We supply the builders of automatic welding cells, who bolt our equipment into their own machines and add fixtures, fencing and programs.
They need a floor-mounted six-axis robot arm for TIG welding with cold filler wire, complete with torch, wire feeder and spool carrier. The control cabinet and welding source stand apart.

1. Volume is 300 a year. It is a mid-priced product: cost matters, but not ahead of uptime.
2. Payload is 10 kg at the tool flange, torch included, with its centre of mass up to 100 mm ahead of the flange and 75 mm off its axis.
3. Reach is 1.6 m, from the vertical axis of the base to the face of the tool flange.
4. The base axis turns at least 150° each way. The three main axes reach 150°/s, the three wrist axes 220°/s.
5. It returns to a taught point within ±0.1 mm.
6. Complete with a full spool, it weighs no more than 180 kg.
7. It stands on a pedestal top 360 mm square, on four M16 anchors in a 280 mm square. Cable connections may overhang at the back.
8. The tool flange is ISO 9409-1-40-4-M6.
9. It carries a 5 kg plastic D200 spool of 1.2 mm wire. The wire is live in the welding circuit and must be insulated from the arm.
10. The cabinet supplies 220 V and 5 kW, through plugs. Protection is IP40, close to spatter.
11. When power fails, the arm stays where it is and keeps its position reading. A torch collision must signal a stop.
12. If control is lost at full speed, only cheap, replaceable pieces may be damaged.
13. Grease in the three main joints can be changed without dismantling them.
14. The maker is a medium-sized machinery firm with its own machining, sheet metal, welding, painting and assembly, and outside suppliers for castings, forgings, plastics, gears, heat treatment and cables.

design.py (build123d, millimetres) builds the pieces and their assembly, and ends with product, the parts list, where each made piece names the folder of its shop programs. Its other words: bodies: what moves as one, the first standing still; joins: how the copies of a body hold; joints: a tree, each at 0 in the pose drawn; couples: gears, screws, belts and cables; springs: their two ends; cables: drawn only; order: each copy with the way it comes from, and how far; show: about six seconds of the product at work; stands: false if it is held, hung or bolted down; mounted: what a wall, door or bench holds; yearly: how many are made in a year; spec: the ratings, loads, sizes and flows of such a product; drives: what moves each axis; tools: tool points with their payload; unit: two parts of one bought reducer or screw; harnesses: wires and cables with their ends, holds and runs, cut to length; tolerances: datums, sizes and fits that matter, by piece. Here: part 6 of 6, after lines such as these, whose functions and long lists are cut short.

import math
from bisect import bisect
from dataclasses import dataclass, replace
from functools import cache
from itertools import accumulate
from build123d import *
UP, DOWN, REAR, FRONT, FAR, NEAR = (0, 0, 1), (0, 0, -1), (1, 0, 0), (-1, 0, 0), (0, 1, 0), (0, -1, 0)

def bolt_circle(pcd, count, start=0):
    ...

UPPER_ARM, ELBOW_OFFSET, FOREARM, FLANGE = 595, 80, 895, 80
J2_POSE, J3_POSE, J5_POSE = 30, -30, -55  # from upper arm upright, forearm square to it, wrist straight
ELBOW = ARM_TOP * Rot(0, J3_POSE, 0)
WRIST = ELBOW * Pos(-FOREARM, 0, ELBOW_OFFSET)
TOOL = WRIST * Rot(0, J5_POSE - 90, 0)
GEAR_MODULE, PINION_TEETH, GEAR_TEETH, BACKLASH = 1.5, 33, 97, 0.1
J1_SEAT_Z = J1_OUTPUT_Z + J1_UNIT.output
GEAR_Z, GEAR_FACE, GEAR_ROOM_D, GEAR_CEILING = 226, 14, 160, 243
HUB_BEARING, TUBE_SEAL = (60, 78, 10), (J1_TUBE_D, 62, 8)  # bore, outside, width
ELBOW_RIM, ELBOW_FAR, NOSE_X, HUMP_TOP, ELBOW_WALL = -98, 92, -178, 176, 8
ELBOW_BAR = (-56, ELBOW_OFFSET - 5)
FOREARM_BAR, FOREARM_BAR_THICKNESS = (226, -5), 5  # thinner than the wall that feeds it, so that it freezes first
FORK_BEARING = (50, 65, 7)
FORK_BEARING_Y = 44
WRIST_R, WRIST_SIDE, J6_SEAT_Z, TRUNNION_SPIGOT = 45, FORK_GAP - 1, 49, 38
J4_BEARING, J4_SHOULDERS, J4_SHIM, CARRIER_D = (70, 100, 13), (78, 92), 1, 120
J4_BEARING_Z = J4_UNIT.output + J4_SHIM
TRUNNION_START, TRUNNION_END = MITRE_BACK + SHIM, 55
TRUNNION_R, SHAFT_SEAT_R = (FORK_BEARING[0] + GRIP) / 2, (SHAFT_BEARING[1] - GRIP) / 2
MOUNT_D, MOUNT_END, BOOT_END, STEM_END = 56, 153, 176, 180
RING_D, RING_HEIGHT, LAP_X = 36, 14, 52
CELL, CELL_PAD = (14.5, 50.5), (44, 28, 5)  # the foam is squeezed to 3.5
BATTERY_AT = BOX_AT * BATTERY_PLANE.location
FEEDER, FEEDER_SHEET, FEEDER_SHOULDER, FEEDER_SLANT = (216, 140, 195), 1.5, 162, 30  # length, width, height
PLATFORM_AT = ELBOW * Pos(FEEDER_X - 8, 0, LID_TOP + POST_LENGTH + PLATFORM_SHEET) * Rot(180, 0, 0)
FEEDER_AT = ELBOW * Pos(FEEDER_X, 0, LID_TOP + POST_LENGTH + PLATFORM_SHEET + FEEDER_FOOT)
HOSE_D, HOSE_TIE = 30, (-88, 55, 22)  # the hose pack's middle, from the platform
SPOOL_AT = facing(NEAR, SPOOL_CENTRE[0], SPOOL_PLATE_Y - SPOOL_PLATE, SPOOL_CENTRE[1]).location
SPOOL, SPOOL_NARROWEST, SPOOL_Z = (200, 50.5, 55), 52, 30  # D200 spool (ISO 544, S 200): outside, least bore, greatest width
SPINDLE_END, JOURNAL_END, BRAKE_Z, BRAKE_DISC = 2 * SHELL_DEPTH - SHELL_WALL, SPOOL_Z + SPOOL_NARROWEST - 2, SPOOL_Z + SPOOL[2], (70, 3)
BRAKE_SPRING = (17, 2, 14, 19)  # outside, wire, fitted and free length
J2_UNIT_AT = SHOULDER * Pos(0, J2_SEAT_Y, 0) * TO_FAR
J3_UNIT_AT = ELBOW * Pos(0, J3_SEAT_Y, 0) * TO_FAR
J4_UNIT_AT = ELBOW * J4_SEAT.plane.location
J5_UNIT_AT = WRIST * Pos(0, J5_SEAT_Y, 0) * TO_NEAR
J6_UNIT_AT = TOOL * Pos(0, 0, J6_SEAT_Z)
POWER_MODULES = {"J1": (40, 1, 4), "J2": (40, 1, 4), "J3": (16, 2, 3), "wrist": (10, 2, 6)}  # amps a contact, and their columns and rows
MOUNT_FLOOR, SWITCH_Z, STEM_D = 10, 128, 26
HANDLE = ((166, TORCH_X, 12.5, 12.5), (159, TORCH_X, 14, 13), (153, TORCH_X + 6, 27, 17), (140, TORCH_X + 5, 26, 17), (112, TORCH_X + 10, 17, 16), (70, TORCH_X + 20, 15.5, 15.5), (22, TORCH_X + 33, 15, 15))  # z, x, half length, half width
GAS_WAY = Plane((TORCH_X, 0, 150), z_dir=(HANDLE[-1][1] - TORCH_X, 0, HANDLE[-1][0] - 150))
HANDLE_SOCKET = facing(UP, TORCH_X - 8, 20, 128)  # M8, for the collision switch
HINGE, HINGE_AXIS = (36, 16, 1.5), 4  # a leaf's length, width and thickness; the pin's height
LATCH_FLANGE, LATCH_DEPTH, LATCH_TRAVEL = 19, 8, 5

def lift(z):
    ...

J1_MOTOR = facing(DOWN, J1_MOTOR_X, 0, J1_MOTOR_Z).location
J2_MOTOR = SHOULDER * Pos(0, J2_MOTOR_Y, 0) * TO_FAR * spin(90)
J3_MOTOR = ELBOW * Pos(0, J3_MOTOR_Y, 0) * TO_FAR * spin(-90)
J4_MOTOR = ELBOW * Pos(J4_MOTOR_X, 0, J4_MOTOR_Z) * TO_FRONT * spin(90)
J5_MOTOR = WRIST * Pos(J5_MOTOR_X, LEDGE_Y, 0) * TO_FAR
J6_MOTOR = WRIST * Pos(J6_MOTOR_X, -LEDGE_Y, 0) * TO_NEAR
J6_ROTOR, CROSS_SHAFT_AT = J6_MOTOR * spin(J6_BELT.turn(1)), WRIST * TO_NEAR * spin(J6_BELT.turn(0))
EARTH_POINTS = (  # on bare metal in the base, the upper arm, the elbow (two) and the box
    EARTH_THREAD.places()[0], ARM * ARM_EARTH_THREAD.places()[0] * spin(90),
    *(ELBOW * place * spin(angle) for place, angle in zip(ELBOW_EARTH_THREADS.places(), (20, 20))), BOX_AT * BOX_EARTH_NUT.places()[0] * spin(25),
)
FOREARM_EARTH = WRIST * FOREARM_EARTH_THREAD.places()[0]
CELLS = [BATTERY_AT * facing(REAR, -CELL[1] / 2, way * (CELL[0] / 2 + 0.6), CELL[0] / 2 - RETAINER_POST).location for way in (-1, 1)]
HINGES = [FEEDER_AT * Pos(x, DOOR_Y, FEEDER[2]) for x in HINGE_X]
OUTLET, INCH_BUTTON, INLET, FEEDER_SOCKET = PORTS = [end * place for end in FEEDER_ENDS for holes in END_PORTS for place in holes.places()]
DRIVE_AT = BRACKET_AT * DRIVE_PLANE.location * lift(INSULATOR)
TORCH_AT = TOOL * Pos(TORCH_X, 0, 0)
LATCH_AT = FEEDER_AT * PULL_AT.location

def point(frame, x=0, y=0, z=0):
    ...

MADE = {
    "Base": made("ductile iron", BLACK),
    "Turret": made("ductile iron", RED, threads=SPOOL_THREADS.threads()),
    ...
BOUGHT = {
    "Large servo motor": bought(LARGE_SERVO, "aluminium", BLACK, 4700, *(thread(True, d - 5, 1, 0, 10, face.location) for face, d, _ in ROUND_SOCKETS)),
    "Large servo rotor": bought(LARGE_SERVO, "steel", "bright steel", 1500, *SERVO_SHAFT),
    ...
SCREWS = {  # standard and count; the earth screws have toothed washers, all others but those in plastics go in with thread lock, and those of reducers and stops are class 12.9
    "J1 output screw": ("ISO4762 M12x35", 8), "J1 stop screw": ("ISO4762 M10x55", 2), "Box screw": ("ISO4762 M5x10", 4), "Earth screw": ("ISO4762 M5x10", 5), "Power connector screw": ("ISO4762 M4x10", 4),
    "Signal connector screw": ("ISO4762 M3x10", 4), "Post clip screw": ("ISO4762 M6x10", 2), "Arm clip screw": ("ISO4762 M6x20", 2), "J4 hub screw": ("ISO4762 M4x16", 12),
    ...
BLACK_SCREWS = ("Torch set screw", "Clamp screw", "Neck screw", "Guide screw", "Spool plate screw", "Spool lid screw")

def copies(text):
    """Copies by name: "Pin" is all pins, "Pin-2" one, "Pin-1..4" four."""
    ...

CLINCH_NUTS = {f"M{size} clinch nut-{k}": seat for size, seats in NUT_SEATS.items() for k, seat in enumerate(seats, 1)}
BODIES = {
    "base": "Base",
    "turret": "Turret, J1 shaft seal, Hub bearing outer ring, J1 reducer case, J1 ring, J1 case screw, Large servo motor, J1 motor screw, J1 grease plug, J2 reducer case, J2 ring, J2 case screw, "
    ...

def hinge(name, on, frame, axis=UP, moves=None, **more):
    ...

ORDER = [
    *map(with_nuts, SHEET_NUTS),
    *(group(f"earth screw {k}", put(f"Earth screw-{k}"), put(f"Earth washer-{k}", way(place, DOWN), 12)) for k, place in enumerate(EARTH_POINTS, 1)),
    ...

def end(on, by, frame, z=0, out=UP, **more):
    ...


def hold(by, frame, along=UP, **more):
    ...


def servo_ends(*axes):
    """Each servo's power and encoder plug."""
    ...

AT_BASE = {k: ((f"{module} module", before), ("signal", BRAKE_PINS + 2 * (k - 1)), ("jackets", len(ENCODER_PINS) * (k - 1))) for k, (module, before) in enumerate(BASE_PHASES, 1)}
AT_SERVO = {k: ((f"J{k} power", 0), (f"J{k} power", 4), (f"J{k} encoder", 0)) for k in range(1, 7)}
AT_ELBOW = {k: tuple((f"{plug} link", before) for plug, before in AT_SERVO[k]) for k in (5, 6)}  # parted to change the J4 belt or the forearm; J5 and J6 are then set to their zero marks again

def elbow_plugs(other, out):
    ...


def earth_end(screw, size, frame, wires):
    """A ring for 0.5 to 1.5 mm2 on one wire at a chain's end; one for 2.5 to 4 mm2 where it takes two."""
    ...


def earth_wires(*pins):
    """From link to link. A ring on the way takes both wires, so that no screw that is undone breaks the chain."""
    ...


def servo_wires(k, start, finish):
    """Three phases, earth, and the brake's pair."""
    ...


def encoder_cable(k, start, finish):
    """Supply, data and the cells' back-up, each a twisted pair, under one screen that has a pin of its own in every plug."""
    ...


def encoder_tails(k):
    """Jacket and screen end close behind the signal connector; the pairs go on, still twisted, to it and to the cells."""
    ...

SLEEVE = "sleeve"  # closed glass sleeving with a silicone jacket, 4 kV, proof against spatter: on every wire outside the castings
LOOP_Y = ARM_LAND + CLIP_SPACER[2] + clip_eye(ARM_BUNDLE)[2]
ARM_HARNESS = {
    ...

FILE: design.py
    "runs": [
        *([f"{name} module", 55, "power"] for name in POWER_MODULES),
        ["power", 110, "base bar"],
        {"via": ["signal", 25, "jackets"], "cover": "twisted"},
        ["jackets", 145, "base bar"],
        ["cells", 110, "jackets"],
        ["insert earth", 70, "box earth", 130, "base earth", 95, "base bar"],
        ["base bar", 425, [42, 0, 42], [4, 0, 80], [0, 0, 140], [0, 0, 330], "clip 1"],
        {"via": ["clip 1", 210, [12, 2, 404], [40, 18, 420], [66, 64, 405], "drum"], "cover": SLEEVE},
        {"via": ["drum", 115, "J1 power"], "cover": SLEEVE},
        {"via": ["drum", 115, "J1 encoder"], "cover": SLEEVE},
        {"via": ["clip 1", 125, [4, -10, 398], [14, -38, 406], "shoulder", 150, [33, -40, 337], [34, 10, 340], "clip 2"], "cover": SLEEVE},
        {"via": ["shoulder", 140, "J2 power"], "cover": SLEEVE},
        {"via": ["shoulder", 140, "J2 encoder"], "cover": SLEEVE},
        {"via": ["clip 2", 228, [30, 120, 318], [14, 164, 268], [-22, LOOP_Y, 254], "arm clip 1", 397, [-92, LOOP_Y, 377], [-83, LOOP_Y, 476], [-21, LOOP_Y, 555], "arm clip 2", 45, "arm clip 3"], "cover": SLEEVE},
        {"via": ["arm clip 2", 65, "arm earth"], "cover": SLEEVE},
        {"via": ["arm clip 3", 338, [122, LOOP_Y, 733], [174, LOOP_Y, 798], [191, LOOP_Y, 879], "arm clip 4", 140, point(ELBOW, 30, 172, 108), point(ELBOW, 58, 146, 100), "gland"], "cover": SLEEVE},
        ["gland", 76, "elbow"],
        *(["elbow", length, name] for name, length in (("J3 power", 135), ("J3 encoder", 125), ("J4 power", 115), ("J4 encoder", 115), ("elbow earth", 85))),
        *(["elbow", length, f"{name} link"] for name, length in (("J5 power", 95), ("J5 encoder", 80), ("J6 power", 92), ("J6 encoder", 66))),
    ],
    "wires": [
        *earth_wires("insert earth.1", "box earth.1", "base earth.1", "arm earth.1", "elbow earth.1"),
        *(wire for k in AT_BASE for wire in servo_wires(k, AT_BASE, AT_SERVO | AT_ELBOW) + encoder_tails(k)),
    ],
    "cables": [encoder_cable(k, AT_BASE, AT_SERVO | AT_ELBOW) for k in AT_BASE],
}
FOREARM_HARNESS = {
    "name": "Forearm",
    "after": "@earth screw 1",
    "ends": elbow_plugs("Arm", FRONT) | servo_ends("J5", "J6") | {"elbow earth": earth_end("Earth screw-4", 5, EARTH_POINTS[3], 1), "forearm earth": earth_end("Forearm earth screw-1", 4, FOREARM_EARTH, 1)},
    "holds": {
        "elbow bar": {"tie": "Elbow housing-1", "at": point(ELBOW, ELBOW_BAR[0], 0, ELBOW_OFFSET), "along": FRONT},
        "forearm bar": {"tie": "Forearm-1", "at": point(WRIST, FOREARM_BAR[0]), "along": FRONT},
    },
    "runs": [
        *([f"{name} link", length, "elbow bar"] for name, length in (("J5 power", 60), ("J5 encoder", 51), ("J6 power", 60), ("J6 encoder", 51))),
        ["elbow earth", 80, "elbow bar"],
        {"via": ["elbow bar", 640, point(ELBOW, NOSE_X, 0, ELBOW_OFFSET), "forearm bar"], "cover": "braid"},
        ["forearm bar", 108, point(WRIST, 175, -32, 16), point(WRIST, 163, -46, 18), "forearm earth"],
        # long enough to reach the sockets of a motor that is held outside its window
        *(["forearm bar", length, name] for name, length in (("J5 power", 135), ("J5 encoder", 135), ("J6 power", 170), ("J6 encoder", 170))),
    ],
    "wires": [*earth_wires("elbow earth.1", "forearm earth.1"), *(wire for k in AT_ELBOW for wire in servo_wires(k, AT_ELBOW, AT_SERVO))],
    "cables": [encoder_cable(k, AT_ELBOW, AT_SERVO) for k in AT_ELBOW],
}

CELL_LEADS = [
    {
        "name": f"Cell {k} leads",
        "after": "Retainer screw-2",
        "ends": {"cell": end(f"Encoder cell-{k}", "lead", cell, z, out), "board": {"board": "Battery board-1", "ref": f"J{k}", "keyed": "either cell fits either socket"}},
        "runs": [["cell", 65, point(BATTERY_AT, 36 * sign, 8 * sign, -17), point(BATTERY_AT, 30 * sign, 8 * sign, -36), "board"]],
        "wires": [[f"CELL{k}", "cell.1", "board.1", "AWG26 red", 0.001], ["BAT-", "cell.2", "board.2", "AWG26 black", 0.001]],
    }
    for k, cell, z, out, sign in zip((1, 2), CELLS, (0, CELL[1]), (DOWN, UP), (-1, 1))
]
FEEDER_PINS = (("MOTOR+", "red", 1.5), ("MOTOR-", "black", 1.5), ("TACHO 5V", "brown", 0.02), ("TACHO 0V", "white", 0.02), ("TACHO A", "green", 0.01), ("TACHO B", "yellow", 0.01))
FEEDER_HARNESS = {
    "name": "Feeder",
    "after": "Wire drive screw-3",
    "ends": {
        "socket": end("Feeder socket-1", "solder", FEEDER_SOCKET, -12, DOWN, pins={str(k): point(FEEDER_SOCKET, *spot, -12) for k, spot in enumerate(bolt_circle(7, 8), 1)}),
        "motor": end("Wire drive-1", "lead", DRIVE_AT * Pos(21, 0), -30, REAR),
        "button": end("Inch button-1", "solder", INCH_BUTTON, -20, DOWN, pitch=5),
    },
    "holds": {"floor": hold("tape", FEEDER_AT * Pos(58, 4, FEEDER_SHEET + 3), FAR, on="Feeder tray-1"), "rear": hold("tape", FEEDER_AT * Pos(-30, 30, FEEDER_SHEET + 2), FRONT, on="Feeder tray-1")},
    "runs": [["socket", 65, "floor", 105, point(FEEDER_AT, 44, 44, 30), "motor"], ["floor", 105, "rear", 75, point(FEEDER_AT, -76, 26, 20), "button"]],
    "wires": [
        *([net, f"socket.{k}", f"motor.{k}", f"AWG24 {colour}", amps] for k, (net, colour, amps) in enumerate(FEEDER_PINS, 1)),
        ["INCH 24V", "socket.7", "button.1", "AWG24 orange", 0.02], ["INCH", "socket.8", "button.2", "AWG24 violet", 0.02],
    ],
}
SWITCH_LEAD = {
    "name": "Collision switch lead",
    "ends": {"switch": end("Collision switch-1", "lead", TOOL * Pos(MOUNT_D / 2 + 6, 0), SWITCH_Z + 17), "torch": end("Torch handle-1", "M8 3", TOOL * HANDLE_SOCKET.location)},
    "holds": {"holder": hold("tape", TOOL * Pos(112, 14, STEM_END + RING_HEIGHT / 2), REAR, on="Torch holder-1")},
    "runs": [["switch", 110, point(TOOL, 44, 14, 168), point(TOOL, 76, 23, 185), "holder", 50, "torch"]],
    "cables": [{"kind": "2x0.14 robot cable", "d": 3, "from": "switch", "to": "torch", "cores": [["COLLISION 24V", "1", "1", "brown", 0.02], ["COLLISION", "2", "3", "blue", 0.02]]}],
}
# The hose pack is fast only at the torch and the tie; it lies on the forearm and hangs to the floor
HOSE_PACK = {"d": HOSE_D, "finish": "#ee7a10 fabric", "through": [
    ["flange", point(TOOL, HANDLE[-1][1], 0, HANDLE[-1][0]), [0.36, 0, 0.93]],
    ["forearm", [-755, 0, 1157], [1, 0, 0.05]],
    ["forearm", [-552, 0, 1077], [0.86, 0.05, -0.5]],
    ["forearm", [-400, 15, 1026], [1, 0.03, -0.04]],
    ["forearm", [-240, 10, 1027], [1, -0.12, 0.08]],
    ["elbow", point(PLATFORM_AT, *HOSE_TIE), [1, -0.15, -0.05]],
    ["elbow", [185, -72, 1058], [0.88, 0, -0.47]],
    ["elbow", [335, -62, 950], [0.5, 0.05, -0.86]],
    ["elbow", [383, -55, 780], [0.08, 0, -1]],
    ["base", [419, -55, 506], [0.2, 0, -0.98]],
    ["base", [531, -55, 238], [0.55, 0, -0.83]],
    ["base", [840, -55, 17], [0.97, 0, -0.2]],
]}

AXES = ("J1", "J2", "J3", "J4", "J5", "J6")
WELD_PATH = (
    (-32, -31, 2, 42, 14, -63, 1.2),
    (-21, -22, -6, 37, 20, -50, 0.5),
    (-7, -17, -11, 27, 26, -30, 0.5),
    (7, -17, -11, 10, 30, -3, 0.5),
    (21, -22, -6, -10, 31, 26, 0.5),
    (30, -32, 5, -43, -3, 58, 0.6),
    (25, -48, 23, -42, -1, 53, 0.5),
    (21, -65, 45, -39, -3, 46, 0.5),
    (19, -85, 74, -36, -9, 37, 0.45),
)

product = {
    "name": "Six-axis TIG welding robot arm",
    "yearly": 300,
    "pieces": {name: {"folder": name.lower().replace(" ", "_"), **piece} for name, piece in MADE.items()}
    | BOUGHT
    | {name: {"bought": standard, "finish": "blackened steel" if name in BLACK_SCREWS else "zinc steel"} for name, (standard, _) in SCREWS.items()},
    "bodies": {name: copies(text) + [copy for copy, (sheet, _) in CLINCH_NUTS.items() if sheet in copies(text)] for name, text in BODIES.items()},
    "joins": [
        ["J1 cable tube-1", "Base-1", "press"],
        ["J1 tube liner-1", "J1 cable tube-1", "press"],
        *([core, "Turret-1", "press"] for core in copies("J2 buffer core")),
        # Lip seals, pins, and the inner rings on hub and cross shaft grip by their own tolerances, and are drawn at nominal size
        ["J1 shaft seal-1", "Turret-1", "press"],
        ["J6 shaft seal-1", "J6 ring-1", "press"],
        ["Cross shaft seal-1", "Trunnion-1", "press"],
        ["Hub bearing inner ring-1", "J1 reducer input hub-1", "press"],
        ["Fork bearing inner ring-1", "Trunnion-1", "press"],
        *([ring, "Trunnion-1", "press"] for ring in copies("Shaft bearing outer ring")),
        *([ring, "Cross shaft-1", "press"] for ring in copies("Shaft bearing inner ring")),
        *([post, "Battery retainer-1", "press"] for post in copies("Board standoff")),
        *([copy, sheet, "press"] for copy, (sheet, _) in CLINCH_NUTS.items()),  # clinched into the sheet before it is coated
        ["Flange pin-1", "Tool flange-1", "press"],
        *([dowel, "Torch link-1", "press"] for dowel in copies("Link pin, Link diamond pin")),
        *([buffer, buffer.replace("buffer", "buffer core"), "glue"] for buffer in copies("J1 buffer, J2 buffer")),
        ["Mount boot-1", "Collision mount-1", "press"],  # stretched over the stem
        ["Cell pad-1", "Battery lid-1", "glue"],
        ["Hose tie-1", "Feeder platform-1", "tie"],
        ["Door latch-1", "Feeder door-1", "snap"],
        ["Outlet bush-1", "Spool lid-1", "snap"],
        *([clip, "Spool lid-1", "clamp"] for clip in copies("Case clip")),
    ],
    "tolerances": {  # bearing seats: 2 to 20 microns over size under the pressed inner ring, H7 round the floating outer rings; h6 and H7 at the J4 bearing, whose rings are both clamped; M7 round the cross shaft's
        "Trunnion": {"features": [{"at": [TRUNNION_R, 0, FORK_BEARING_Y + 3], "size": [-0.008, 0.01]}, *({"at": [SHAFT_SEAT_R, 0, z], "size": [-0.011, 0.01]} for z in (TRUNNION_START + 3, TRUNNION_END - 3))]},
        "Forearm": {"features": [{"at": [FORK_BEARING[1] / 2, -FORK_BEARING_Y - 3, 0], "size": "H7"}]},
        "Turret": {"features": [{"at": [-HUB_BEARING[1] / 2, 0, GEAR_CEILING + 5], "size": "H7"}]},
        "J4 hub": {"features": [{"at": [J4_BEARING[0] / 2, 0, J4_BEARING_Z + 6], "size": "h6"}]},
        "J4 collar": {"features": [{"at": [J4_BEARING[1] / 2, 0, J4_BEARING_Z + 6], "size": "H7"}]},
    },
    "joints": [
        # The ranges are the bare arm's. With this torch the controller ends J5 at 65 degrees on the side where the handle nears the forearm, which leaves the hose its bend, and J6 at half a turn for the hose pack
        hinge("J1", "base", lift(J1_SEAT_Z), moves="turret", range=[-165, 165]),
        hinge("J2", "turret", J2_UNIT_AT, moves="upper arm", range=[-95 - J2_POSE, 70 - J2_POSE]),
        hinge("J3", "upper arm", J3_UNIT_AT, moves="elbow", range=[-85 - J3_POSE, 75 - J3_POSE]),
        hinge("J4", "elbow", J4_UNIT_AT, moves="forearm", range=[-180, 180]),
        hinge("J5", "forearm", WRIST, FAR, moves="wrist", range=[-115 - J5_POSE, 115 - J5_POSE]),
        hinge("J6", "wrist", J6_UNIT_AT, moves="flange", range=[-360, 360]),
        hinge("J1 input", "turret", lift(GEAR_Z)),
        hinge("J1 rotor", "turret", J1_MOTOR, DOWN),
        hinge("J2 rotor", "turret", J2_MOTOR),
        hinge("J3 rotor", "elbow", J3_MOTOR),
        hinge("J4 input", "elbow", J4_UNIT_AT),
        hinge("J4 rotor", "elbow", J4_MOTOR),
        hinge("J5 input", "forearm", J5_UNIT_AT, DOWN),
        hinge("J5 rotor", "forearm", J5_MOTOR),
        hinge("J6 input", "wrist", J6_UNIT_AT),
        hinge("cross shaft", "wrist", CROSS_SHAFT_AT * lift(WRIST_SIDE)),
        hinge("J6 rotor", "forearm", J6_MOTOR),
        hinge("feed roll", "elbow", DRIVE_AT),
        hinge("feeder door", "elbow", HINGES[0] * lift(HINGE_AXIS), FRONT, range=[0, 188], after={"door latch": LATCH_TRAVEL}, holds_by=["Door latch bolt-1", "Feeder tray-1"]),
        hinge("door latch", "feeder door", LATCH_AT * lift(-5), FAR, type="slide", range=[0, LATCH_TRAVEL]),
        hinge("spool", "turret", SPOOL_AT * lift(SPOOL_Z), holds_by=["Spool brake disc-1", "Wire spool-1"]),
    ],
    "couples": [
        {"follows": "J1 input", "drive": "J1", "ratio": 36, "between": ["J1 reducer input hub-1", "J1 reducer output-1"], "unit": True},
        {"follows": "J1 rotor", "drive": "J1 input", "ratio": -GEAR_TEETH / PINION_TEETH, "between": ["J1 pinion-1", "Centre gear-1"]},
        {"follows": "J2 rotor", "drive": "J2", "ratio": 161, "between": ["J2 input gear-1", "J2 reducer output-1"], "unit": True},
        {"follows": "J3 rotor", "drive": "J3", "ratio": -121, "between": ["J3 input gear-1", "J3 reducer output-1"], "unit": True},
        {"follows": "J4 input", "drive": "J4", "ratio": -50, "between": ["J4 wave generator-1", "J4 reducer output-1"], "unit": True},
        {"follows": "J4 rotor", "drive": "J4 input", "between": ["J4 motor pulley-1", "J4 pulley-1"], "belt": "J4 belt-1"},
        {"follows": "J5 input", "drive": "J5", "ratio": -100, "between": ["J5 wave generator-1", "J5 reducer output-1"], "unit": True},
        {"follows": "J5 rotor", "drive": "J5 input", "between": ["Wrist motor pulley-1", "Wrist pulley-1"], "belt": "J5 belt-1"},
        {"follows": "J6 input", "drive": "J6", "ratio": -80, "between": ["J6 wave generator-1", "J6 reducer output-1"], "unit": True},
        {"follows": "cross shaft", "drive": "J6 input", "ratio": -1, "between": ["Mitre gear-1", "Mitre gear-2"]},
        {"follows": "J6 rotor", "drive": "cross shaft", "between": ["Wrist motor pulley-2", "Wrist pulley-2"], "belt": "J6 belt-1"},
    ],
    "springs": [{"copy": "Spool brake spring-1", "from": ["turret", point(SPOOL_AT, z=BRAKE_Z + BRAKE_DISC[1] + BRAKE_SPRING[2])], "to": ["turret", point(SPOOL_AT, z=BRAKE_Z + BRAKE_DISC[1])]}],
    "drives": [  # at these speeds the servos turn 3400, 4600, 4500, 2800, 4500 and 4500 rpm, of their 5000 at most
        {"joint": "J1", "by": ["Large servo motor-1", "Large servo rotor-1"], "rated": 400, "peak": 1200, "speed": 190, "brake": True},
        {"joint": "J2", "by": ["Large servo motor-2", "Large servo rotor-2"], "rated": 600, "peak": 1500, "speed": 173, "brake": True},
        {"joint": "J3", "by": ["J3 servo motor-1", "J3 servo rotor-1"], "rated": 230, "peak": 610, "speed": 223, "brake": True},
        {"joint": "J4", "by": ["J4 servo motor-1", "J4 servo rotor-1"], "rated": 39, "peak": 98, "speed": 250, "brake": True},
        {"joint": "J5", "by": ["Wrist servo motor-1", "Wrist servo rotor-1"], "rated": 22, "peak": 54, "speed": 270, "brake": True},
        {"joint": "J6", "by": ["Wrist servo motor-2", "Wrist servo rotor-2"], "rated": 10, "peak": 30, "speed": 336, "brake": True, "with": "J5"},
        {"joint": "feed roll", "by": ["Wire drive-1", "Feed roll-1"], "rated": 2, "peak": 4, "speed": 450},
    ],
    "tools": [{"on": "Tool flange-1", "at": point(TOOL, z=FLANGE), "payload_kg": 10}],
    "harnesses": [ARM_HARNESS, FOREARM_HARNESS, *CELL_LEADS, FEEDER_HARNESS, SWITCH_LEAD],
    # Rails. The controller cabinet (left out) holds the six servo drives, the brake outputs and the stop circuit that cuts them.
    # 220 V three-phase, drive to servo, through the power connector and the Arm harness: J1 and J2 7.5 A (22 A peak) on contacts of 40 A, J3 4 A (12) on 16 A,
    # J4 2.5 A (7.5), J5 and J6 1 A (3) on 10 A.
    # 24 V from the brake outputs, 0.7 A at most to each brake, and 5 V 0.12 A with the data pair from each drive to its encoder: signal connector, Arm harness.
    # 3.6 V 0.6 mA from the two cells, through the battery board's diodes and fuse, to the six encoders: Arm harness.
    # 24 V 1.5 A and 5 V from the welding source to the wire drive, its encoder and the inch button: feeder socket, Feeder harness.
    # 24 V 20 mA of the stop circuit through the collision switch, and the 250 A welding current and argon: hose pack.
    # The feeder's own cable, and the two liners that lead the filler wire from spool to feeder to guide, are fitted on site
    "cables": [HOSE_PACK],
    "order": ORDER,
    "show": [
        *({"move": dict(zip(AXES, angles)) | {"feed roll": 180 * k, "spool": 30 * k}, "seconds": seconds, "steady": k > 0} for k, (*angles, seconds) in enumerate(WELD_PATH)),
        {"move": dict.fromkeys(AXES, 0), "seconds": 1.4},
    ],
    "stands": False,
    "mounted": ["Base-1"],
    "spec": {
        "grams": 164000,  # an estimate: about 151 kg for the bare arm, and 13 kg of welding kit
        "volts": 220, "watts": 5000, "ip": 40,
        "flows": [{"of": "argon", "bar": 0.2, "in": point(TOOL * GAS_WAY.location, z=125), "out": point(TORCH_AT, 2.6, 0, 314)}],
    },
}
